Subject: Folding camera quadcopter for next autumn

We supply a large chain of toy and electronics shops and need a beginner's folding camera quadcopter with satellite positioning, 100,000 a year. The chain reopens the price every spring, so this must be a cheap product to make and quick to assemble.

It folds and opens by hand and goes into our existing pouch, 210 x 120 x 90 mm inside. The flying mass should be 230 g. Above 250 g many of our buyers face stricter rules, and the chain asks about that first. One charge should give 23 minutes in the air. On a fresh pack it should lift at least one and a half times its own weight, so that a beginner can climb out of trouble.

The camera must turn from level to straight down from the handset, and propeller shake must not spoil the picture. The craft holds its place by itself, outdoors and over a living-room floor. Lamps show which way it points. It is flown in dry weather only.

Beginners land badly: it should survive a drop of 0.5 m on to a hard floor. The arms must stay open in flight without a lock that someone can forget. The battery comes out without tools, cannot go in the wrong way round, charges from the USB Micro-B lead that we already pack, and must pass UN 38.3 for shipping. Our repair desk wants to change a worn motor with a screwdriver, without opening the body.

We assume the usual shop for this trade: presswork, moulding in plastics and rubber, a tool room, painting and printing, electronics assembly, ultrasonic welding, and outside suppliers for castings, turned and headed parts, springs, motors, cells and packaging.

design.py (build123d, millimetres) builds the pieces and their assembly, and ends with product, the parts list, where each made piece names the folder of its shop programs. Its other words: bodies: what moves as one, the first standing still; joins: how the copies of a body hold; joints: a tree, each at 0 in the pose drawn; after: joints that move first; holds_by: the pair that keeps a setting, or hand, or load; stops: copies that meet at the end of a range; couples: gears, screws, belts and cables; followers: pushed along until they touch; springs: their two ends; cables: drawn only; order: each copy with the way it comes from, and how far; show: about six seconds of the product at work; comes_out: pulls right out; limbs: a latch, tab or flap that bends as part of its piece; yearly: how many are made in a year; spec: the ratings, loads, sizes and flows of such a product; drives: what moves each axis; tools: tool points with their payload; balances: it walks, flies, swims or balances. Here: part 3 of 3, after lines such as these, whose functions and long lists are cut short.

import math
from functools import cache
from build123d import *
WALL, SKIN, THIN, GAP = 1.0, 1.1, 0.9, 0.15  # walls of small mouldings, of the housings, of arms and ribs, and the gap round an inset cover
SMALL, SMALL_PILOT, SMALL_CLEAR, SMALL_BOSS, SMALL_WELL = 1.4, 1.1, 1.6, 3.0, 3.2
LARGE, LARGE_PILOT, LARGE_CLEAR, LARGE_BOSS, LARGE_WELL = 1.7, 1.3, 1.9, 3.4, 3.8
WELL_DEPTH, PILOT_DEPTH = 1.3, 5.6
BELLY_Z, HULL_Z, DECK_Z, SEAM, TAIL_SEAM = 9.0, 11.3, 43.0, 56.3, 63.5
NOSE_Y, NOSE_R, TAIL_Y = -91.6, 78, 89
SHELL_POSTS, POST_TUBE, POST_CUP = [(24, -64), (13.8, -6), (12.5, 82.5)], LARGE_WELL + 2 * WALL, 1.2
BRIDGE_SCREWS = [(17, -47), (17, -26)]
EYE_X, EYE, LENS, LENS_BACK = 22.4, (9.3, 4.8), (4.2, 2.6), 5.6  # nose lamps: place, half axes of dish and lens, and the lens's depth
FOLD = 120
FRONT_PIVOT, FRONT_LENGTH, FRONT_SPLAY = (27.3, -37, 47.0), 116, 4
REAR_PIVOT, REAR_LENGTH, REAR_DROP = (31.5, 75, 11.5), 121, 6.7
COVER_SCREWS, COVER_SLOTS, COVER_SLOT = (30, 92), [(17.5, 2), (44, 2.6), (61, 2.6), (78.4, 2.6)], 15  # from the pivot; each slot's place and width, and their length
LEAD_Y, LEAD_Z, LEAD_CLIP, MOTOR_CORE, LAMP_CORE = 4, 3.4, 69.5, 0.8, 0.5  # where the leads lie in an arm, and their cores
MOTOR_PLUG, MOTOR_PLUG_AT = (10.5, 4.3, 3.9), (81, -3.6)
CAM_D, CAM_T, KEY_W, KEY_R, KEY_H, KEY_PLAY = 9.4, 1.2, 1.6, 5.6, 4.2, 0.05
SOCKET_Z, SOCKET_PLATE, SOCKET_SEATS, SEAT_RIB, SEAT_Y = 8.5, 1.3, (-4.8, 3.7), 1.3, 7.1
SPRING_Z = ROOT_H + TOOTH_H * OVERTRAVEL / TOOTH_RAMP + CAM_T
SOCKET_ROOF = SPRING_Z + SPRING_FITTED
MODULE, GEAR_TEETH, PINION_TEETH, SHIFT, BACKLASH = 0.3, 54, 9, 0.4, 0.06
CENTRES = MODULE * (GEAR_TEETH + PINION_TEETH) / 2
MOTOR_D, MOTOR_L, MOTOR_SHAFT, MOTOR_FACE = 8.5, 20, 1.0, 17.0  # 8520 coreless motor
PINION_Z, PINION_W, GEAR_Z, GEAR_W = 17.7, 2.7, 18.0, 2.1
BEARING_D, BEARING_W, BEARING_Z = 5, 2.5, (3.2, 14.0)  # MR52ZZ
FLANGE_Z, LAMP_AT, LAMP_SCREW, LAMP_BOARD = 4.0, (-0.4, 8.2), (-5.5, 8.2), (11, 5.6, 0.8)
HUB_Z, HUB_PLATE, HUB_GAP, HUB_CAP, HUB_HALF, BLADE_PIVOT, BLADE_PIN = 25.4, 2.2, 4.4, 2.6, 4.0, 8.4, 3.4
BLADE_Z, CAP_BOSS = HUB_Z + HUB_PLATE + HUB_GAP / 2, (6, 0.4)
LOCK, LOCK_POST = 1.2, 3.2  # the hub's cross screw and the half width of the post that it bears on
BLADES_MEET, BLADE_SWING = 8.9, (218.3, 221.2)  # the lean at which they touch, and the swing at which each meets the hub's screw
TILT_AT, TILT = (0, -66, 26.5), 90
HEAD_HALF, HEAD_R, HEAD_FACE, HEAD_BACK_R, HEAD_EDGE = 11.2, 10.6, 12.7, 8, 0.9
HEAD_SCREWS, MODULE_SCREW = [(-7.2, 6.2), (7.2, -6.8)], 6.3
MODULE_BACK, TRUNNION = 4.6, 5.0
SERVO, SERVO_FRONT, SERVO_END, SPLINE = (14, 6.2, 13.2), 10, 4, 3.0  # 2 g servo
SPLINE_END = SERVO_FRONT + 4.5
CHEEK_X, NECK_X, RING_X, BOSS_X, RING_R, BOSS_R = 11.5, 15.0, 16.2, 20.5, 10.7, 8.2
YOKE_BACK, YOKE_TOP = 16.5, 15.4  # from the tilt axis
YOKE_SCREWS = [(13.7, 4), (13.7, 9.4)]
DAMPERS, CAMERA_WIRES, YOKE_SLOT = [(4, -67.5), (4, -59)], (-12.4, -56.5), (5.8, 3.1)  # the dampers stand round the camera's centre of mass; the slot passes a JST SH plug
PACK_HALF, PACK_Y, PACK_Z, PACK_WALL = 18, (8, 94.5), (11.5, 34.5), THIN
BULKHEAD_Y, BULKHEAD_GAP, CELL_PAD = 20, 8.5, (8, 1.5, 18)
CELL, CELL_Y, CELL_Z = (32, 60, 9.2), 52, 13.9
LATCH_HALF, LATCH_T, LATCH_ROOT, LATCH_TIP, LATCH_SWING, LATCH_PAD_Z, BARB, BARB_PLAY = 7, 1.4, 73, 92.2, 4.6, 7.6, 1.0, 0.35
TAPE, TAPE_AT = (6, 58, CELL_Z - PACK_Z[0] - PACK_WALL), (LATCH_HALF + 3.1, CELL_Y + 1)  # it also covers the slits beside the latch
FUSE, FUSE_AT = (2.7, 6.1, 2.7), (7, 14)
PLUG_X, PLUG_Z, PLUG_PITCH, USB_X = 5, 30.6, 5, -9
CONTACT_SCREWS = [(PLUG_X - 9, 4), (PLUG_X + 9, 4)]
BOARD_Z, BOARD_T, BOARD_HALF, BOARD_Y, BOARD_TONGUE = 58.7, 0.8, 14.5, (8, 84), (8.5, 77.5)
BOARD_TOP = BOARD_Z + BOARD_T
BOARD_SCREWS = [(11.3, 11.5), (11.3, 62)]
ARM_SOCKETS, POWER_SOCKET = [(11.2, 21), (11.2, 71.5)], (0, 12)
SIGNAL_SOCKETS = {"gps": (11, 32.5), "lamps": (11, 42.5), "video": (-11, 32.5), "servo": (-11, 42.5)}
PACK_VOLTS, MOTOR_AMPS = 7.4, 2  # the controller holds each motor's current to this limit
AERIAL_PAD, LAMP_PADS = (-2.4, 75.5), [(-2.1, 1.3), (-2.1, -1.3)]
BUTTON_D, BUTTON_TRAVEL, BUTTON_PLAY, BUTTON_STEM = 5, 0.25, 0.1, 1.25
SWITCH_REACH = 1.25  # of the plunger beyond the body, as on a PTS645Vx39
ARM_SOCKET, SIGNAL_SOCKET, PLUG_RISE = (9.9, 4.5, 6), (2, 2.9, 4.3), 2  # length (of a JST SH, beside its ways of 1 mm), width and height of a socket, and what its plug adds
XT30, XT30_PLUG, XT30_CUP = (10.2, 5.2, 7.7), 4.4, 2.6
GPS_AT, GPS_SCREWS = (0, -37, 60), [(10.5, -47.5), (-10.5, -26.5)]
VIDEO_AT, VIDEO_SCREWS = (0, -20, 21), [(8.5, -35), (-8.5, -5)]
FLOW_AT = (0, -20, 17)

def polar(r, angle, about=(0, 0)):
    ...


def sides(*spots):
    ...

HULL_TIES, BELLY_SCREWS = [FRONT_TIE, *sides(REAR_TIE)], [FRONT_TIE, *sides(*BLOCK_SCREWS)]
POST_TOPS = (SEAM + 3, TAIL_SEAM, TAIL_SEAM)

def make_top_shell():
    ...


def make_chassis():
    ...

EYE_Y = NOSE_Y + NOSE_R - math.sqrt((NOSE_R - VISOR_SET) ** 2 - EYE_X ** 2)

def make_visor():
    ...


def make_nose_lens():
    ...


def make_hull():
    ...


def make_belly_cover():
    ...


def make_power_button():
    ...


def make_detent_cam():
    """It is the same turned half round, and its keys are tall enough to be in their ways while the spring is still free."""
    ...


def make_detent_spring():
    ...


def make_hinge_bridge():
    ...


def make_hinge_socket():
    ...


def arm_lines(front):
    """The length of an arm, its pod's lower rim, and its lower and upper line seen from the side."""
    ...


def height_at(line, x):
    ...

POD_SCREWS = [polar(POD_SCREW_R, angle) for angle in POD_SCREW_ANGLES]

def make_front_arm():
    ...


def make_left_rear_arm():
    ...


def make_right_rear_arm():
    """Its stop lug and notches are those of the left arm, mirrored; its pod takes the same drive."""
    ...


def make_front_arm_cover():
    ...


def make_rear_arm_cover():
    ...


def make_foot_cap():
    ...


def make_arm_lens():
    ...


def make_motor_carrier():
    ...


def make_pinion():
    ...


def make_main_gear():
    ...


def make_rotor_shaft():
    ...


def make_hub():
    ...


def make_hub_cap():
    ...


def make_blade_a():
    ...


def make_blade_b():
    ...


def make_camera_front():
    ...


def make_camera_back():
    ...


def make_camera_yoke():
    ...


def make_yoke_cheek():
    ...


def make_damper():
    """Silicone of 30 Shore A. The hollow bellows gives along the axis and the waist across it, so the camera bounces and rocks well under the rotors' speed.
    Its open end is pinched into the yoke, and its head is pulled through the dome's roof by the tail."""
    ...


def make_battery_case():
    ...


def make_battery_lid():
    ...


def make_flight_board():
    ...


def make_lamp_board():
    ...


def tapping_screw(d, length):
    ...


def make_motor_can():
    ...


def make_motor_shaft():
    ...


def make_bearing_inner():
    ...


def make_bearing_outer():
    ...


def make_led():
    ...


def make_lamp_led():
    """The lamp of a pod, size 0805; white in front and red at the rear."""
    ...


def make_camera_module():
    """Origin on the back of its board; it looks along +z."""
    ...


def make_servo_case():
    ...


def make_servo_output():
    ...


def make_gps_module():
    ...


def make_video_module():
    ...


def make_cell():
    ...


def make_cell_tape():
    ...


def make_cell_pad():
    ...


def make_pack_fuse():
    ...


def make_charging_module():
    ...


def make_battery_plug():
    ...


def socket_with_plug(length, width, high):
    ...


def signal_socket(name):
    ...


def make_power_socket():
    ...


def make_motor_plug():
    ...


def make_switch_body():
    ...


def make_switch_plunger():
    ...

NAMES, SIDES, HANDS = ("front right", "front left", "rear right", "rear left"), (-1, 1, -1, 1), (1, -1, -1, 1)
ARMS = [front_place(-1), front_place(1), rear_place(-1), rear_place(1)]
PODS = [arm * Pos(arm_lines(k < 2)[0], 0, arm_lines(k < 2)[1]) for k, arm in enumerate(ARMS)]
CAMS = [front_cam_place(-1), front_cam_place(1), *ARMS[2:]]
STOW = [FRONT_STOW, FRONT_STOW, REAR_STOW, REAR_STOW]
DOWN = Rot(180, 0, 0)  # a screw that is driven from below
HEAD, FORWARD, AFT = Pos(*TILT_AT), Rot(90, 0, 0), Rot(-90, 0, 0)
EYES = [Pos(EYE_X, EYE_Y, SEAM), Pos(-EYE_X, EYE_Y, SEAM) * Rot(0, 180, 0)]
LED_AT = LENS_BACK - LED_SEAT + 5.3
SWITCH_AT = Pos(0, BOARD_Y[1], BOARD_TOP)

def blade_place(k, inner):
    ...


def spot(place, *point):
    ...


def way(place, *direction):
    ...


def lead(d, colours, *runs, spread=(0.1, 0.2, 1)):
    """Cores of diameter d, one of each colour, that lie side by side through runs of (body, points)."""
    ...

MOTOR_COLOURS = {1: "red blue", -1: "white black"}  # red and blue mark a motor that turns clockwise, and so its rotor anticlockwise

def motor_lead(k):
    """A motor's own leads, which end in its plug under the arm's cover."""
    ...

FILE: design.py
def arm_lead(k, motor):
    """A twin lead from a lamp board or a motor's plug, along the arm and up through the hollow journal, to the arm's socket."""
    front, s, y = k < 2, SIDES[k], -1 if motor else 1
    _, _, lower, _ = arm_lines(front)
    pod = [] if motor else [(LAMP_AT[0] + LAMP_PADS[0][0], LAMP_AT[1] - LAMP_PADS[0][1], FLANGE_Z - LAMP_BOARD[2] - 0.4), (-5.5, 5.6, 2.3), (-11.5, 5.4, 2.8),
                            (-18, 4.2, 3.4)]
    start = MOTOR_PLUG_AT[0] - MOTOR_PLUG[0] / 2 if motor else COVER_SCREWS[1]
    run = [(x, LEAD_Y * y, height_at(lower, x) + LEAD_Z) for x in (start, LEAD_CLIP, 50, COVER_SCREWS[0])]
    root = [(19, 2 * y, 2.4), (11, 0.9 * y, 2.7), (6.6, 0.8 * y, 3.5), (2.4, 0.7 * y, 4.3), (0.2, 0.7 * y, 7.4), (0, 0.7 * y, 13)]
    (x0, y0), top = ARM_SOCKETS[not front], BOARD_TOP + ARM_SOCKET[2] + PLUG_RISE
    if front:
        inside = [(26.9, -37, 65.4), (23.2, -34, 68.2), (19.8, -27, 67), (19.4, -14, 63), (19.2, -4, 65), (16.4, 5, 69), (12.5, 13, 72), (x0, y0 - 2, 71), (x0, y0, top)]
    else:
        inside = [(31.2, 75, 29.2), (27.5, 74.6, 31.6), (20.5, 73, 35.8), (15.8, 72, 40), (15.8, 71.5, 47), (16, 68, 57), (15.8, 64.5, 65), (14, 64.4, 70.6),
                  (12, 68, 71.6), (x0, y0, top)]
    shift = 0.7 * y * way(ARMS[k], 0, 1, 0)[0]
    inside = [(s * x + shift * (j == 0), v + (0.9 * y if j else 0), z) for j, (x, v, z) in enumerate(inside)]
    colours = MOTOR_COLOURS[HANDS[k]] if motor else "yellow black"
    return lead(MOTOR_CORE if motor else LAMP_CORE, colours, (f"{NAMES[k]} arm", [spot(PODS[k], *p) for p in pod] + [spot(ARMS[k], *p) for p in run + root]),
                ("frame", inside), spread=(1, 0, 0))


def into(socket, *run):
    x, y = SIGNAL_SOCKETS[socket]
    return [*run, (x * 0.75, y - 3, BOARD_TOP + 10.4), (x, y, BOARD_TOP + SIGNAL_SOCKET[2] + PLUG_RISE)]


def camera_lead(d, colours, start, dz, rest):
    """From inside the camera through the hollow trunnion and the yoke's cheek up into the nose."""
    _, y, z = TILT_AT
    x, v = CAMERA_WIRES
    head = [spot(HEAD, *p) for p in (*start, (-8, 0, dz), (-11, 0, dz))]
    return lead(d, colours, ("camera", head), ("frame", [(-12.9, y + 1.6, z + dz * 0.7), (x, y + 5, z + 0.6 + dz), (x, v - 0.8 - dz, z + 6),
                                                         (x, v - dz * 1.3, z + YOKE_TOP), (x, v - dz * 1.3, DECK_Z + 2), *rest]))


CUP_Z = BOARD_TOP + XT30[2] + XT30_PLUG + XT30_CUP / 2
LEADS = [
    *(arm_lead(k, motor) for k in range(4) for motor in (True, False)),
    *(motor_lead(k) for k in range(4)),
    *(lead(1.6, colour, ("frame", [(x, 1, PLUG_Z), (x, -4.5, 36), (x, -4.5, 45), (x - 3, -2.6, 58),
                                   *((x - PLUG_X, *polar(8, a, (POWER_SOCKET[1] - 5.2, CUP_Z - 8))) for a in (180, 150, 120, 90)),
                                   (x - PLUG_X, POWER_SOCKET[1] - 1.2, CUP_Z)]))
      for x, colour in ((PLUG_X + PLUG_PITCH / 2, "red"), (PLUG_X - PLUG_PITCH / 2, "black"))),
    *(lead(1.6, colour, ("battery", [(x, CELL_Y - CELL[1] / 2, z), (x, 16.5, z + (PLUG_Z - 4 - z) * 0.3), (x, end, PLUG_Z - 4)]))
      for x, z, end, colour in ((-7, 18.5, 13.6, "black"), (-2, 18.5, 13.6, "white"), (2, 23.5, 12.8, "white"))),
    lead(1.6, "red", ("battery", [(FUSE_AT[0], y, PLUG_Z - 4 - FUSE[2] / 2) for y in (CELL_Y - CELL[1] / 2, FUSE_AT[1] + FUSE[1] / 2)])),
    lead(0.6, "red black white green yellow blue", ("frame", [(4, -24.5, 62.2), (4.5, -15, 63), (7.2, 3, 66.5), (7.2, 16, 69.6), (4, 26, 70), (5.4, 32, 70),
                                                              (9.6, 32.5, 69.2), (*SIGNAL_SOCKETS["gps"], BOARD_TOP + SIGNAL_SOCKET[2] + PLUG_RISE)]), spread=(1, 0, 0)),
    *(lead(0.6, "red black", ("frame", into("lamps", (s * EYE_X, EYE_Y + LED_AT + 4, SEAM), (s * 19.5, -70, 58), (s * 15, -58, 63), (s * 9, -45, 69),
                                            (5 + s, -15, 72), (6.4 + s * 0.7, 12, 74.4), (6.6 + s * 0.7, 33, 73)))) for s in (1, -1)),
    lead(0.6, "red black white green", ("frame", into("video", (4, -6, 25), (1, -7, 31), (-5, -5, 38), (-6.4, -3, 50), (-7.2, 3, 63), (-7.2, 18, 69)))),
    camera_lead(0.4, "brown red orange", [(SERVO_FRONT - SERVO[0], 1.5, -1.5), (-6, 0.6, -1)], -0.6,
                into("servo", (-11.5, -51, 50), (-6, -34, 51), (-5, -18, 54), (-6, 0, 69), (-6.2, 18, 73.6), (-6.2, 33, 72.6))),
    camera_lead(0.4, "red black white green", [(-4.6, -MODULE_BACK, 2.4), (-5.4, -1.4, 1.6)], 0.6,
                [(-10, -52, 48.5), (-6, -42, 49), (-4, -33, 44),  # its loop lets the belly lie 30 mm off the hull while it is plugged in
                 (-7, -28, 39.5), (-8.5, -20, 37), (-4.5, -13, 36), (3.5, -13, 36), (8.5, -21, 36), (7.5, -30, 35), (2.5, -34.5, 33), (-2, -34.6, 30), (-3, -34.5, 25)]),
    lead(0.4, "red black white green", ("frame", [(2.4, -17.4, FLOW_AT[2]), (4.4, -16, 18.4), (8, -14.5, 19), (12.4, -15, 20.5), (12, -16, 24), (9.6, -17, 24),
                                                  (9.4, -19, 22)])),
    lead(0.8, "grey", ("frame", [(-9.5, -24, 22), (-10.5, -22, 27), (-10, -12, 30), (-10.5, 0, 24), (-12, 2, 14)])),  # Wi-Fi aerial
    lead(0.6, "white", ("frame", [(*AERIAL_PAD, BOARD_TOP), (-2.2, 75, 66), (-1, 69, 73), (0, 47, 75)]))]  # 2.4 GHz aerial

if __name__ == "__main__":
    screw_small, screw_long, screw_short = tapping_screw(SMALL, 5), tapping_screw(SMALL, 8), tapping_screw(SMALL, 4)
    screw_large, screw_lock = tapping_screw(LARGE, 5), tapping_screw(LOCK, 6)
    front_arm, front_cover, rear_cover, foot_cap, arm_lens = make_front_arm(), make_front_arm_cover(), make_rear_arm_cover(), make_foot_cap(), make_arm_lens()
    cam, spring, hinge_socket, carrier, lamp_board = make_detent_cam(), make_detent_spring(), make_hinge_socket(), make_motor_carrier(), make_lamp_board()
    can, motor_shaft, pinion, gear, shaft = make_motor_can(), make_motor_shaft(), make_pinion(), make_main_gear(), make_rotor_shaft()
    outer_ring, inner_ring, hub, hub_cap, blade_a, blade_b = make_bearing_outer(), make_bearing_inner(), make_hub(), make_hub_cap(), make_blade_a(), make_blade_b()
    nose_lens, led, lamp_led, damper, camera_module, cell = make_nose_lens(), make_led(), make_lamp_led(), make_damper(), make_camera_module(), make_cell()
    arm_socket, motor_plug, cell_tape, cell_pad = socket_with_plug(*ARM_SOCKET), make_motor_plug(), make_cell_tape(), make_cell_pad()
    assembly = Compound(children=[
        Location() * make_top_shell(),  # Top shell-1
        Location() * make_chassis(),  # Chassis-1
        Location() * make_hull(),  # Hull-1
        Location() * make_belly_cover(),  # Belly cover-1
        Location() * make_visor(),  # Visor-1
        *[eye * nose_lens for eye in EYES],  # Nose lens
        *[eye * Pos(0, LED_AT, 0) * FORWARD * led for eye in EYES],  # Nose LED
        Location() * make_hinge_bridge(),  # Hinge bridge-1
        *[Pos(s * REAR_PIVOT[0], *REAR_PIVOT[1:]) * Rot(0, 0, 90 - 90 * s) * hinge_socket for s in (-1, 1)],  # Hinge socket
        *[place * Pos(0, 0, SPRING_Z - CAM_T) * cam for place in CAMS],  # Detent cam
        *[arm * Pos(0, 0, SPRING_Z) * spring for arm in ARMS],  # Detent spring
        *[arm * front_arm for arm in ARMS[:2]],  # Front arm
        ARMS[2] * make_right_rear_arm(),  # Right rear arm-1
        ARMS[3] * make_left_rear_arm(),  # Left rear arm-1
        *[arm * front_cover for arm in ARMS[:2]],  # Front arm cover
        *[arm * rear_cover for arm in ARMS[2:]],  # Rear arm cover
        *[pod * foot_cap for pod in PODS[2:]],  # Foot cap
        *[pod * Pos(*LAMP_AT) * arm_lens for pod in PODS[:2]],  # Arm lens
        *[pod * carrier for pod in PODS],  # Motor carrier
        *[pod * Pos(*LAMP_AT, FLANGE_Z) * DOWN * lamp_board for pod in PODS],  # Lamp board
        *[pod * Pos(*LAMP_AT, FLANGE_Z - LAMP_BOARD[2]) * DOWN * lamp_led for pod in PODS[:2]],  # White LED
        *[pod * Pos(*LAMP_AT, FLANGE_Z - LAMP_BOARD[2]) * DOWN * lamp_led for pod in PODS[2:]],  # Red LED
        *[pod * Pos(-CENTRES, 0, MOTOR_FACE) * can for pod in PODS],  # Motor can
        *[pod * Pos(-CENTRES, 0, MOTOR_FACE) * motor_shaft for pod in PODS],  # Motor shaft
        *[arm * Pos(*MOTOR_PLUG_AT, arm_lines(k < 2)[1] + WALL) * motor_plug for k, arm in enumerate(ARMS)],  # Motor plug
        *[pod * Pos(-CENTRES, 0, PINION_Z) * pinion for pod in PODS],  # Pinion
        *[pod * Pos(0, 0, GEAR_Z) * gear for pod in PODS],  # Main gear
        *[pod * shaft for pod in PODS],  # Rotor shaft
        *[pod * Pos(0, 0, z) * outer_ring for pod in PODS for z in BEARING_Z],  # Bearing outer ring
        *[pod * Pos(0, 0, z) * inner_ring for pod in PODS for z in BEARING_Z],  # Bearing inner ring
        *[pod * hub for pod in PODS],  # Hub
        *[pod * Pos(0, 0, HUB_Z + HUB_PLATE + HUB_GAP) * hub_cap for pod in PODS],  # Hub cap
        *[blade_place(k, inner) * blade_a for k in (0, 3) for inner in (0, 1)],  # Blade A
        *[blade_place(k, inner) * blade_b for k in (1, 2) for inner in (0, 1)],  # Blade B
        HEAD * make_camera_front(),  # Camera front-1
        HEAD * make_camera_back(),  # Camera back-1
        HEAD * make_camera_yoke(),  # Camera yoke-1
        HEAD * make_yoke_cheek(),  # Yoke cheek-1
        HEAD * make_servo_case(),  # Tilt servo case-1
        HEAD * make_servo_output(),  # Tilt servo output-1
        HEAD * Pos(0, -MODULE_BACK, 0) * FORWARD * camera_module,  # Camera module-1
        Pos(*FLOW_AT) * DOWN * camera_module,  # Camera module-2
        *[Pos(*at, TILT_AT[2] + YOKE_TOP) * damper for at in sides(*DAMPERS)],  # Damper
        Pos(0, 0, BOARD_Z) * make_flight_board(),  # Flight board-1
        *[Pos(*at, BOARD_TOP) * arm_socket for at in sides(*ARM_SOCKETS)],  # Arm socket
        Pos(*SIGNAL_SOCKETS["servo"], BOARD_TOP) * signal_socket("servo"),  # Servo socket-1
        Pos(*SIGNAL_SOCKETS["video"], BOARD_TOP) * signal_socket("video"),  # Signal socket-1
        Pos(*SIGNAL_SOCKETS["lamps"], BOARD_TOP) * signal_socket("lamps"),  # Lamp socket-1
        Pos(*SIGNAL_SOCKETS["gps"], BOARD_TOP) * signal_socket("gps"),  # GPS socket-1
        Pos(*POWER_SOCKET, BOARD_TOP) * make_power_socket(),  # Power socket-1
        SWITCH_AT * make_switch_body(),  # Power switch-1
        SWITCH_AT * make_switch_plunger(),  # Power switch plunger-1
        Pos(0, BOARD_Y[1] + SWITCH_REACH + BUTTON_PLAY, TAIL_SEAM) * AFT * make_power_button(),  # Power button-1
        Pos(*GPS_AT) * make_gps_module(),  # GPS module-1
        Pos(*VIDEO_AT) * make_video_module(),  # Video module-1
        Location() * make_battery_plug(),  # Battery plug-1
        Location() * make_battery_case(),  # Battery case-1
        Location() * make_battery_lid(),  # Battery lid-1
        Location() * make_charging_module(),  # Charging module-1
        Pos(*FUSE_AT, PLUG_Z - 4) * make_pack_fuse(),  # Pack fuse-1
        *[Pos(*at, CELL_Z) * cell_tape for at in sides(TAPE_AT)],  # Cell tape
        *[Pos(s * (BULKHEAD_GAP + CELL_PAD[0] / 2), CELL_Y - CELL[1] / 2, CELL_Z + 0.2) * cell_pad for s in (1, -1)],  # Cell pad
        *[Pos(0, CELL_Y, CELL_Z + k * CELL[2]) * cell for k in (0, 1)],  # Cell
        *[Pos(*at, z - WALL) * DOWN * screw_large for post, z in zip(SHELL_POSTS, POST_TOPS) for at in sides(post)],  # Shell screw
        *[Pos(*at, DECK_Z + SKIN) * screw_large for at in HULL_TIES],  # Hull screw
        *[Pos(*at, HULL_Z - WALL) * DOWN * screw_large for at in BELLY_SCREWS],  # Belly screw

        *[Pos(*at, FRONT_PIVOT[2] + SOCKET_Z + THIN) * screw_large for at in sides(*BRIDGE_SCREWS)],  # Bridge screw
        *[Pos(*at, PLUG_Z + 1.8) * DOWN * screw_large for at in CONTACT_SCREWS],  # Plug screw
        *[Pos(*at, BOARD_TOP) * screw_short for at in sides(*BOARD_SCREWS)],  # Board screw
        *[Pos(*at, GPS_AT[2] + 0.8) * screw_short for at in GPS_SCREWS],  # GPS screw
        *[Pos(*at, VIDEO_AT[2] + 1) * screw_small for at in VIDEO_SCREWS],  # Video screw
        *[HEAD * Pos(x, -MODULE_BACK, 0) * AFT * screw_small for x in (MODULE_SCREW, -MODULE_SCREW)],  # Module screw
        *[Pos(*at, FLOW_AT[2]) * screw_small for at in sides((MODULE_SCREW, FLOW_AT[1]))],  # Module screw
        *[HEAD * Pos(x, SKIN, z) * AFT * screw_small for x, z in HEAD_SCREWS],  # Camera screw
        *[HEAD * Pos(NECK_X, *at) * Rot(0, 90, 0) * screw_small for at in YOKE_SCREWS],  # Yoke screw
        HEAD * Pos(SPLINE_END + SKIN, 0, 0) * Rot(0, 90, 0) * screw_short,  # Servo screw-1
        *[arm * Pos(x, 0, height_at(arm_lines(k < 2)[2], x) + WELL_DEPTH) * DOWN * screw_small for k, arm in enumerate(ARMS) for x in COVER_SCREWS],  # Cover screw
        *[pod * Pos(*at, WELL_DEPTH) * DOWN * screw_long for pod in PODS for at in POD_SCREWS],  # Pod screw
        *[pod * Pos(*LAMP_SCREW, FLANGE_Z - LAMP_BOARD[2]) * DOWN * screw_short for pod in PODS],  # Lamp screw
        *[pod * Pos(0, s * BLADE_PIVOT, HUB_Z + HUB_PLATE + HUB_GAP + HUB_CAP - WELL_DEPTH) * screw_small for pod in PODS for s in (1, -1)],  # Blade screw
        *[pod * Pos(LOCK_POST, 0, BLADE_Z) * Rot(0, 90, 0) * screw_lock for pod in PODS],  # Hub screw
    ])


def made(name, material, finish, **more):
    return {name: {"folder": name.lower().replace(" ", "_"), "material": material, "finish": finish, **more}}


def bought(names, what, **more):
    return {name: {"bought": what, **more} for name in names.split(", ")}


def copies(name, first, last=None):
    return [f"{name}-{n}" for n in range(first, (last or first) + 1)]


def put(names, direction=None, travel=30, **more):
    return {"put": names if isinstance(names, list) else [names], **({"from": direction, "travel": travel} if direction else {}), **more}


SILVER, BLACK, ABOVE, BELOW = "#9a9b9d paint", "#1b1b1c plastic", [0, 0, 1], [0, 0, -1]
MOTOR = "coreless motor 8.5 x 20, shaft 1 x 3.4 knurled, 7.4 V, 46000 rpm, 1 ohm, 2 A"
BEARING, SERVO_UNIT, SWITCH = "miniature ball bearing MR52ZZ 2 x 5 x 2.5", "hobby servo 2 g, 5 V, plastic gears, 0.02 N m", "tactile switch 6 x 6, right-angle, 1.6 N"
BLADES = [copies("Blade A", 1, 2), copies("Blade B", 1, 2), copies("Blade B", 3, 4), copies("Blade A", 3, 4)]
bodies, joints, stops, couples, followers, springs, drives, joins, arm_steps, propeller_steps = {"frame": []}, [], [], [], [], [], [], [], [], []
for k, name in enumerate(NAMES):
    n, front, m, pod, arm = k + 1, k < 2, k % 2 + 1, PODS[k], ARMS[k]
    shell, cover = (f"Front arm-{m}", f"Front arm cover-{m}") if front else (f"{'Left' if SIDES[k] > 0 else 'Right'} rear arm-1", f"Rear arm cover-{m}")
    lamp = f"Arm lens-{m}" if front else f"Foot cap-{m}"
    pod_led = f"White LED-{m}" if front else f"Red LED-{m}"  # they tell front from rear
    first = {f"{NAMES[k % 2]} fold": FOLD}  # the front arms open first
    two, pod_screws = lambda piece: copies(piece, 2 * n - 1, 2 * n), copies("Pod screw", 3 * n - 2, 3 * n)
    fold, rotor, motor, detent = (f"{name} {what}" for what in ("fold", "rotor", "motor", "detent"))
    bodies[f"{name} arm"] = [shell, cover, lamp, f"Motor carrier-{n}", f"Lamp board-{n}", pod_led, f"Lamp screw-{n}", f"Motor can-{n}", f"Motor plug-{n}",
                             *two("Bearing outer ring"), *two("Cover screw"), *pod_screws]
    bodies[rotor] = [f"Rotor shaft-{n}", f"Main gear-{n}", f"Hub-{n}", f"Hub cap-{n}", f"Hub screw-{n}", *two("Bearing inner ring"), *two("Blade screw")]
    bodies[motor], bodies[detent] = [f"Motor shaft-{n}", f"Pinion-{n}"], [f"Detent cam-{n}"]
    joints += [{"name": fold, "type": "hinge", "on": "frame", "moves": f"{name} arm", "at": spot(arm, 0, 0, 0), "axis": [0, 0, HANDS[k]], "range": [0, FOLD],
                "holds_by": [f"Detent cam-{n}", shell], **({} if front else {"after": first})},
               {"name": detent, "type": "slide", "on": "frame", "moves": detent, "at": spot(arm, 0, 0, SPRING_Z), "axis": ABOVE, "range": [0, 0.9]},
               {"name": rotor, "type": "hinge", "on": f"{name} arm", "moves": rotor, "at": spot(pod, 0, 0, GEAR_Z), "axis": [0, 0, HANDS[k]],
                "after": {**first, fold: FOLD}},
               {"name": motor, "type": "hinge", "on": f"{name} arm", "moves": motor, "at": spot(pod, -CENTRES, 0, GEAR_Z), "axis": [0, 0, HANDS[k]]}]
    # The blades swing free on their pins: turning flings them out, and at rest nothing but friction keeps them stowed
    for inner, piece in enumerate(BLADES[k]):
        swing = f"{name} {'inner' if inner else 'outer'} blade"
        bodies[swing] = [piece]
        joints.append({"name": swing, "type": "hinge", "on": rotor, "moves": swing, "at": spot(blade_place(k, inner), 0, 0, 0),
                       "axis": [0, 0, HANDS[k] * (1 if inner else -1)],
                       "range": [round(sum(STOW[k]) - BLADES_MEET, 1), round(STOW[k][inner] + BLADE_SWING[inner], 1)], "after": {**first, fold: FOLD},
                       "holds_by": "load"})
    stops += [{"joint": fold, "at": at, "between": [shell, "Chassis-1" if front else "Belly cover-1"]} for at in (0, FOLD)]
    couples.append({"follows": motor, "drive": rotor, "ratio": -GEAR_TEETH / PINION_TEETH, "between": [f"Pinion-{n}", f"Main gear-{n}"]})
    followers.append({"joint": detent, "between": [f"Detent cam-{n}", shell], "toward": -1})
    springs.append({"copy": f"Detent spring-{n}", "from": [detent, spot(arm, 0, 0, SPRING_Z)], "to": ["frame", spot(arm, 0, 0, SOCKET_ROOF)]})
    # Hover takes 0.009 N m at 4300 rpm. At 2 A the rotor runs at 5500 rpm and lifts 1.1 N, so the four lift 1.7 times the weight.
    # The detent's 12 N spring presses the arm on its stop with 0.04 N m and lets go at about 0.12; the motor's reaction is 0.018 at the current limit.
    drives.append({"joint": rotor, "by": [f"Motor can-{n}", f"Motor shaft-{n}"], "rated": 0.011, "peak": 0.016, "speed": 33000})
    # The motor is also shut in between the carrier's stop and the cover; gear and hub are also keyed by the shaft's flat.
    joins += [[f"Motor can-{n}", f"Motor carrier-{n}", "press"], [f"Pinion-{n}", f"Motor shaft-{n}", "press"], [f"Main gear-{n}", f"Rotor shaft-{n}", "press"],
              [f"Hub-{n}", f"Rotor shaft-{n}", "press"]]
    joins += [[ring_, f"Motor carrier-{n}", "press"] for ring_ in two("Bearing outer ring")] + [[ring_, f"Rotor shaft-{n}", "glue"]
                                                                                                for ring_ in two("Bearing inner ring")]
    joins += [[lamp, cover, "glue"]] * front + [[pod_led, f"Lamp board-{n}", "solder"]]
    arm_steps.append([
        {"group": f"{name} lamp", "steps": [put(f"Lamp board-{n}"), put(pod_led, BELOW, 5)]},
        {"group": f"{name} drive", "steps": [
            put(f"Motor carrier-{n}"), *(put([o, i], d, 8) for o, i, d in zip(two("Bearing outer ring"), two("Bearing inner ring"), (BELOW, ABOVE))),
            put([f"Motor can-{n}", f"Motor shaft-{n}"], BELOW, 22), put(f"Pinion-{n}", ABOVE, 8), put(f"Rotor shaft-{n}", BELOW, 36),
            put(f"Main gear-{n}", ABOVE, 18), put(f"@{name} lamp", BELOW, 10), put(f"Lamp screw-{n}", BELOW, 10)]},
        *([{"group": f"{name} leg", "steps": [put(cover), put(lamp, ABOVE, 8)]}] if front else []),
        {"group": f"{name} propeller", "steps": [put(f"Hub-{n}"), put(BLADES[k][1], ABOVE, 14), put(BLADES[k][0], ABOVE, 14), put(f"Hub cap-{n}", ABOVE, 8),
                                                 put(two("Blade screw"), ABOVE, 8)]}])
    propeller_steps.append([put(f"@{name} propeller", ABOVE, 20), put(f"Hub screw-{n}", way(pod, 1, 0, 0), 10)])
    arm_steps[k].append({"group": name, "steps": [
        put(shell), put(f"@{name} drive", BELOW, 36), put(f"Motor plug-{n}", BELOW, 12),
                                                  *([put(f"@{name} leg", BELOW, 12)] if front else [put(cover, BELOW, 12), put(lamp, BELOW, 12)]),
        put(pod_screws + two("Cover screw"), BELOW, 14), *([] if front else propeller_steps[k])]})

SOCKETS = copies("Arm socket", 1, 4) + ["Servo socket-1", "Signal socket-1", "Lamp socket-1", "GPS socket-1", "Power socket-1"]
OPEN = lambda ends: {f"{name} fold": FOLD for name in NAMES if name.startswith(ends)}
SPREAD = {f"{name} {which} blade": 90 + STOW[k][j] for k, name in enumerate(NAMES) for j, which in enumerate(("outer", "inner"))}
SPIN = lambda turns: {f"{name} rotor": 360 * turns for name in NAMES}

product = {
    "name": "Folding GPS camera quadcopter",
    "yearly": 100000,
    "balances": True,
    "pieces": {
        **{k: v for name in ("Top shell", "Chassis", "Hull", "Belly cover", "Front arm", "Left rear arm", "Right rear arm", "Front arm cover", "Rear arm cover",
                             "Camera front", "Camera back", "Camera yoke", "Yoke cheek") for k, v in made(name, "ABS", SILVER).items()},
        **made("Visor", "ABS", "#3a3a3c plastic"), **made("Nose lens", "PC", "#141416 plastic"), **made("Arm lens", "PC", "clear"),
               **made("Foot cap", "PP", "#dcdcdc plastic"),
        **made("Hinge bridge", "ABS", "grey plastic"), **made("Hinge socket", "ABS", "grey plastic"), **made("Power button", "ABS", "dark grey plastic"),
        **made("Detent cam", "acetal (POM)", "white plastic"), **made("Detent spring", "stainless steel 304", "steel"),
        **made("Motor carrier", "PA6-GF30", "#e4e2da plastic"), **made("Pinion", "PA6", "white plastic"), **made("Main gear", "acetal (POM)", "white plastic"),
        **made("Rotor shaft", "stainless steel 420", "steel"), **made("Hub", "PA6", BLACK), **made("Hub cap", "ABS", BLACK), **made("Blade A", "PP", BLACK),
               **made("Blade B", "PP", BLACK),
        **made("Damper", "silicone", "black rubber"), **made("Battery case", "ABS", "grey plastic"), **made("Battery lid", "ABS", "grey plastic"),
        **made("Flight board", "FR4", "blue"), **made("Lamp board", "FR4", "green"),
        **bought("Motor can", MOTOR, material="steel, nickel plated", finish="nickel", grams=5.47),
               **bought("Motor shaft", MOTOR, material="stainless steel", finish="steel", grams=0.18),
        **bought("Bearing outer ring", BEARING, material="bearing steel", finish="steel", grams=0.13),
               **bought("Bearing inner ring", BEARING, material="bearing steel", finish="steel", grams=0.06),
        **bought("Motor plug", "PicoBlade 2-way inline socket with keyed plug, 2.5 A", material="PA66", finish="white plastic", grams=0.14),
        **bought("Nose LED", "LED 3"),
        **bought("White LED", "white surface-mount LED, size 0805", material="FR4, plastic", finish="white plastic", grams=0.01),
        **bought("Red LED", "red surface-mount LED, size 0805", material="FR4, plastic", finish="red plastic", grams=0.01),
        **bought("Tilt servo case", SERVO_UNIT, material="PA6", finish="black plastic", grams=1.9),
               **bought("Tilt servo output", SERVO_UNIT, material="POM", finish="white plastic", grams=0.1),
        **bought("Camera module", "camera module 1080p with lens, 3.3 V 0.3 W", material="FR4, plastic, glass", finish="#16201c plastic", grams=0.9),
        **bought("GPS module", "GPS and compass module with 18 x 18 x 2 patch antenna, 3.3 V 0.15 W", material="FR4, ceramic", finish="#d9c9a8 plastic",
                 grams=4.5),
        **bought("Video module", "5 GHz Wi-Fi video and optical-flow module, 5 V 1.5 W", material="FR4", finish="green plastic", grams=3),
        **bought("Arm socket", "JST PH 4-way socket with keyed plug, 2 A", material="PA66", finish="white plastic", grams=0.3),
        **bought("Servo socket", "JST SH 3-way socket with keyed plug, 1 A", material="PA66", finish="#e8dcc0 plastic", grams=0.07),
        **bought("Lamp socket", "JST SH 5-way socket with keyed plug, 1 A", material="PA66", finish="#e8dcc0 plastic", grams=0.1),
        **bought("Signal socket", "JST SH 4-way socket with keyed plug, 1 A", material="PA66", finish="#e8dcc0 plastic", grams=0.08),
        **bought("GPS socket", "JST SH 6-way socket with keyed plug, 1 A", material="PA66", finish="#e8dcc0 plastic", grams=0.11),
        **bought("Power socket", "XT30 socket with keyed plug, 15 A", material="PA66, brass", finish="yellow plastic", grams=1.4),
        **bought("Power switch", SWITCH, material="PA6", finish="black plastic", grams=0.3),
               **bought("Power switch plunger", SWITCH, material="POM", finish="grey plastic", grams=0.03),
        **bought("Battery plug", "battery blade connector, 2 poles, 15 A", material="PA66, plated brass", finish="black plastic", grams=0.9),
        **bought("Charging module", "2S protection and USB charging module with thermistor and blade socket, 12 A", material="FR4", finish="green plastic",
                 grams=2),
        **bought("Pack fuse", "surface-mount fuse 2410, 15 A, 65 V", material="ceramic, plated brass", finish="white plastic", grams=0.1),
        **bought("Cell tape", "double-sided foam tape 6 x 1.5", material="foam", finish="white foam", grams=0.05),
        **bought("Cell pad", "self-adhesive foam tape 8 x 1.5", material="foam", finish="black foam", grams=0.02),
        **bought("Cell", "lithium polymer pouch cell 923260, 3.7 V, 1800 mAh, 10 C", material="foil pouch, lithium polymer", finish="silver foil", grams=33),
        **bought("Shell screw, Hull screw, Belly screw, Bridge screw, Plug screw", "TAPPING 1.7x5"), **bought("Pod screw", "TAPPING 1.4x8"),
        **bought("Video screw, Module screw, Camera screw, Yoke screw, Cover screw", "TAPPING 1.4x5"),
               **bought("Blade screw", "TAPPING 1.4x5", finish="blackened steel"),
        **bought("Board screw, GPS screw, Lamp screw, Servo screw", "TAPPING 1.4x4"), **bought("Hub screw", "TAPPING 1.2x6")},
    "bodies": {**bodies,
               "camera": ["Camera front-1", "Camera back-1", "Tilt servo case-1", "Camera module-1", *copies("Module screw", 1, 2),
                          *copies("Camera screw", 1, 2)],
               "battery": ["Battery case-1", "Battery lid-1", "Charging module-1", "Pack fuse-1", *copies("Cell tape", 1, 2), *copies("Cell pad", 1, 2),
                           *copies("Cell", 1, 2)],
               "button": ["Power button-1"], "plunger": ["Power switch plunger-1"]},
    "joins": [*joins, *([f"Nose lens-{n}", "Visor-1", "glue"] for n in (1, 2)), *([f"Nose LED-{n}", f"Nose lens-{n}", "glue"] for n in (1, 2)),
              *([part, "Flight board-1", "solder"] for part in SOCKETS + ["Power switch-1"]),
              ["Pack fuse-1", "Charging module-1", "solder"], ["Battery lid-1", "Battery case-1", "glue"],
              *([pad, "Battery case-1", "glue"] for pad in copies("Cell pad", 1, 2)),
              *([tape, other, "glue"] for tape in copies("Cell tape", 1, 2) for other in ("Battery case-1", "Cell-1")), ["Cell-2", "Cell-1", "glue"]],
    "joints": [*joints,
               {"name": "tilt", "type": "hinge", "on": "frame", "moves": "camera", "at": list(TILT_AT), "axis": [1, 0, 0], "range": [0, TILT]},
               {"name": "battery", "type": "slide", "on": "frame", "moves": "battery", "at": [0, PACK_Y[1], PACK_Z[0]], "axis": [0, 1, 0], "range": [0, 82],
                "comes_out": True,
                "after": {"latch": LATCH_SWING}, "holds_by": ["Battery case-1", "Belly cover-1"]},
               {"name": "button", "type": "slide", "on": "frame", "moves": "button", "at": [0, TAIL_Y, TAIL_SEAM], "axis": [0, -1, 0],
                "range": [0, BUTTON_PLAY + BUTTON_TRAVEL]},
               {"name": "plunger", "type": "slide", "on": "frame", "moves": "plunger", "at": [0, BOARD_Y[1], TAIL_SEAM], "axis": [0, -1, 0],
                "range": [0, BUTTON_TRAVEL]}],
    "limbs": [{"name": "latch", "of": "Battery case-1", "box": [[-LATCH_HALF - 0.3, LATCH_ROOT, LATCH_PAD_Z - 0.5],
                                                                [LATCH_HALF + 0.3, LATCH_TIP + 0.4, PACK_Z[0] + LATCH_T + 0.3]],
               "at": [0, LATCH_ROOT, PACK_Z[0] + LATCH_T / 2], "axis": [1, 0, 0], "range": [0, LATCH_SWING]}],
    "stops": [*stops, {"joint": "latch", "at": LATCH_SWING, "between": ["latch", "Battery lid-1"]}], "couples": couples, "springs": springs,
    "followers": [*followers, {"joint": "plunger", "between": ["Power switch plunger-1", "Power button-1"], "toward": -1}],
    "drives": [*drives, {"joint": "tilt", "by": ["Tilt servo output-1", "Tilt servo case-1"], "rated": 0.01, "peak": 0.02, "speed": 30}],  # the speed is the controller's
    "tools": [{"on": "Camera front-1", "at": [0, TILT_AT[1] - HEAD_FACE, TILT_AT[2]], "payload_kg": 0}],
    # Rails: VBAT 7.4 V from the two cells, 4.2 A in hover and 8.5 A at most, through the pack's fuse and protection, the blade plug and J1 (XT30);
    #   5 V 1 A from the step-down U2 for the video module, the servo and the lamps; 3.3 V 0.2 A from U3 for controller, sensors, radio and GPS.
    # Motors 1 to 4: low-side switches Q1 to Q4 with flyback diodes, J2 to J5; twin lead through each hollow journal to the
    #   motor's own plug, so that a worn motor is changed under its arm's cover. No brakes or encoders. The controller reads a shunt under each switch
    #   (R20 to R23, amplifiers U7 to U10) and holds the current to 2 A by the duty, on a full pack and in a start too; it cuts a rotor that stays blocked for 0.3 s.
    # Arm lamps: Q5, J2 to J5, a second twin lead through each journal; each board's resistor suits its white or red LED. Nose lamps: Q5, J7, five ways. Video module with both cameras: J8, four ways.
    # GPS and compass: J6, six ways, for the supply, the receiver's UART and the compass's I2C.
    # Tilt servo: J9, three ways, through the hollow trunnion. Power button: SW1 wakes U2 and the controller holds it on; with U2 off, the gates' pull-downs stop all motors.
    "cables": [core for cores in LEADS for core in cores],
    # The leads have no step of their own: the camera's are laid into the slit trunnion with their plugs on; an arm's are threaded through
    #   its journal with crimped contacts, and get their housing after
    # The dampers go into the bare yoke, and their tails are then pulled up through the open chassis's dome; a motor's plug hangs on its leads; each is put straight in
    "order": [
        *(step for steps in arm_steps for step in steps),
        {"group": "yoke", "steps": [put("Camera yoke-1"), put(copies("Damper", 1, 4), ABOVE, 8)]},
        {"group": "camera", "steps": [
            put("Camera front-1"), put("Camera module-1", [0, 1, 0], 16), put(copies("Module screw", 1, 2), [0, 1, 0], 12),
                                      put(["Tilt servo case-1", "Tilt servo output-1"], [0, 1, 0], 10),
            put("Camera back-1", [0, 1, 0], 14), put(copies("Camera screw", 1, 2), [0, 1, 0], 18), put("@yoke", [-1, 0, 0], 32),
                                      put("Yoke cheek-1", [1, 0, 0], 10),
            put([*copies("Yoke screw", 1, 2), "Servo screw-1"], [1, 0, 0], 10)]},
        {"group": "visor", "steps": [put("Visor-1"), put(copies("Nose lens", 1, 2), [0, 1, 0], 12), put(copies("Nose LED", 1, 2), [0, 1, 0], 10)]},
        {"group": "board", "steps": [put("Flight board-1"), put(SOCKETS, ABOVE, 10), put(["Power switch-1", "Power switch plunger-1"], ABOVE, 10)]},
        {"group": "belly", "steps": [put("Belly cover-1"), put("Camera module-2", ABOVE, 16), put(copies("Module screw", 3, 4), ABOVE, 12),
                                     put("Video module-1", ABOVE, 10), put(copies("Video screw", 1, 2), ABOVE, 10)]},
        {"group": "charger", "steps": [put("Charging module-1"), put("Pack fuse-1", BELOW, 5)]},
        {"group": "battery", "steps": [put("Battery case-1"), put(copies("Cell tape", 1, 2) + copies("Cell pad", 1, 2), ABOVE), put("Cell-1", ABOVE), put("Cell-2", ABOVE),
                                       put("@charger", ABOVE, 14), put("Battery lid-1", ABOVE, 22)]},
        put("Hull-1"), put("Battery plug-1", BELOW), put(copies("Plug screw", 1, 2), BELOW), put("Chassis-1", ABOVE), put(copies("Hull screw", 1, 3), ABOVE),
        put("@camera", BELOW, 40),
        *(put(f"@{NAMES[k]}", ABOVE, 80, turn={"at": spot(ARMS[k], 0, 0, 0), "axis": [0, 0, HANDS[k]], "angle": 86}) for k in (0, 1)),
        put(copies("Detent cam", 1, 2), ABOVE, 15), put(copies("Detent spring", 1, 2), ABOVE, 15), put("Hinge bridge-1", ABOVE, 15),
              put(copies("Bridge screw", 1, 4), ABOVE, 15),
        put("GPS module-1", ABOVE, 10), put(copies("GPS screw", 1, 2), ABOVE, 10),
        put(copies("Hinge socket", 1, 2), BELOW, 20), put(copies("Detent spring", 3, 4), BELOW, 20), put(copies("Detent cam", 3, 4), BELOW, 20),
        put("@rear right", BELOW, 45), put("@rear left", BELOW, 45), put("@belly", BELOW), put(copies("Belly screw", 1, 5), BELOW, 12),
        put("@board", ABOVE, 15), put(copies("Board screw", 1, 4), ABOVE, 12), put("@visor", ABOVE, 20), put("Power button-1", ABOVE, 12),
        put("Top shell-1", ABOVE), put(copies("Shell screw", 1, 6), BELOW, 70), *propeller_steps[0], *propeller_steps[1], put("@battery", [0, 1, 0], 85)],
    "show": [{"move": OPEN("front"), "seconds": 1.2}, {"move": OPEN("rear"), "seconds": 1.2}, {"move": SPREAD, "seconds": 0.7}, {"light": True, "seconds": 0.3},
             {"move": {**SPIN(4), "tilt": TILT}, "seconds": 2, "steady": True}, {"move": {**SPIN(7), "tilt": 20}, "seconds": 1.5, "steady": True}],
    "spec": {"grams": 230, "size": [185, None, None], "volts": PACK_VOLTS, "watts": 34, "run_hours": 0.38,
             "loads": [{"on": f"Hub-{n}", "newtons": 1.2, "way": ABOVE} for n in range(1, 5)]},
}
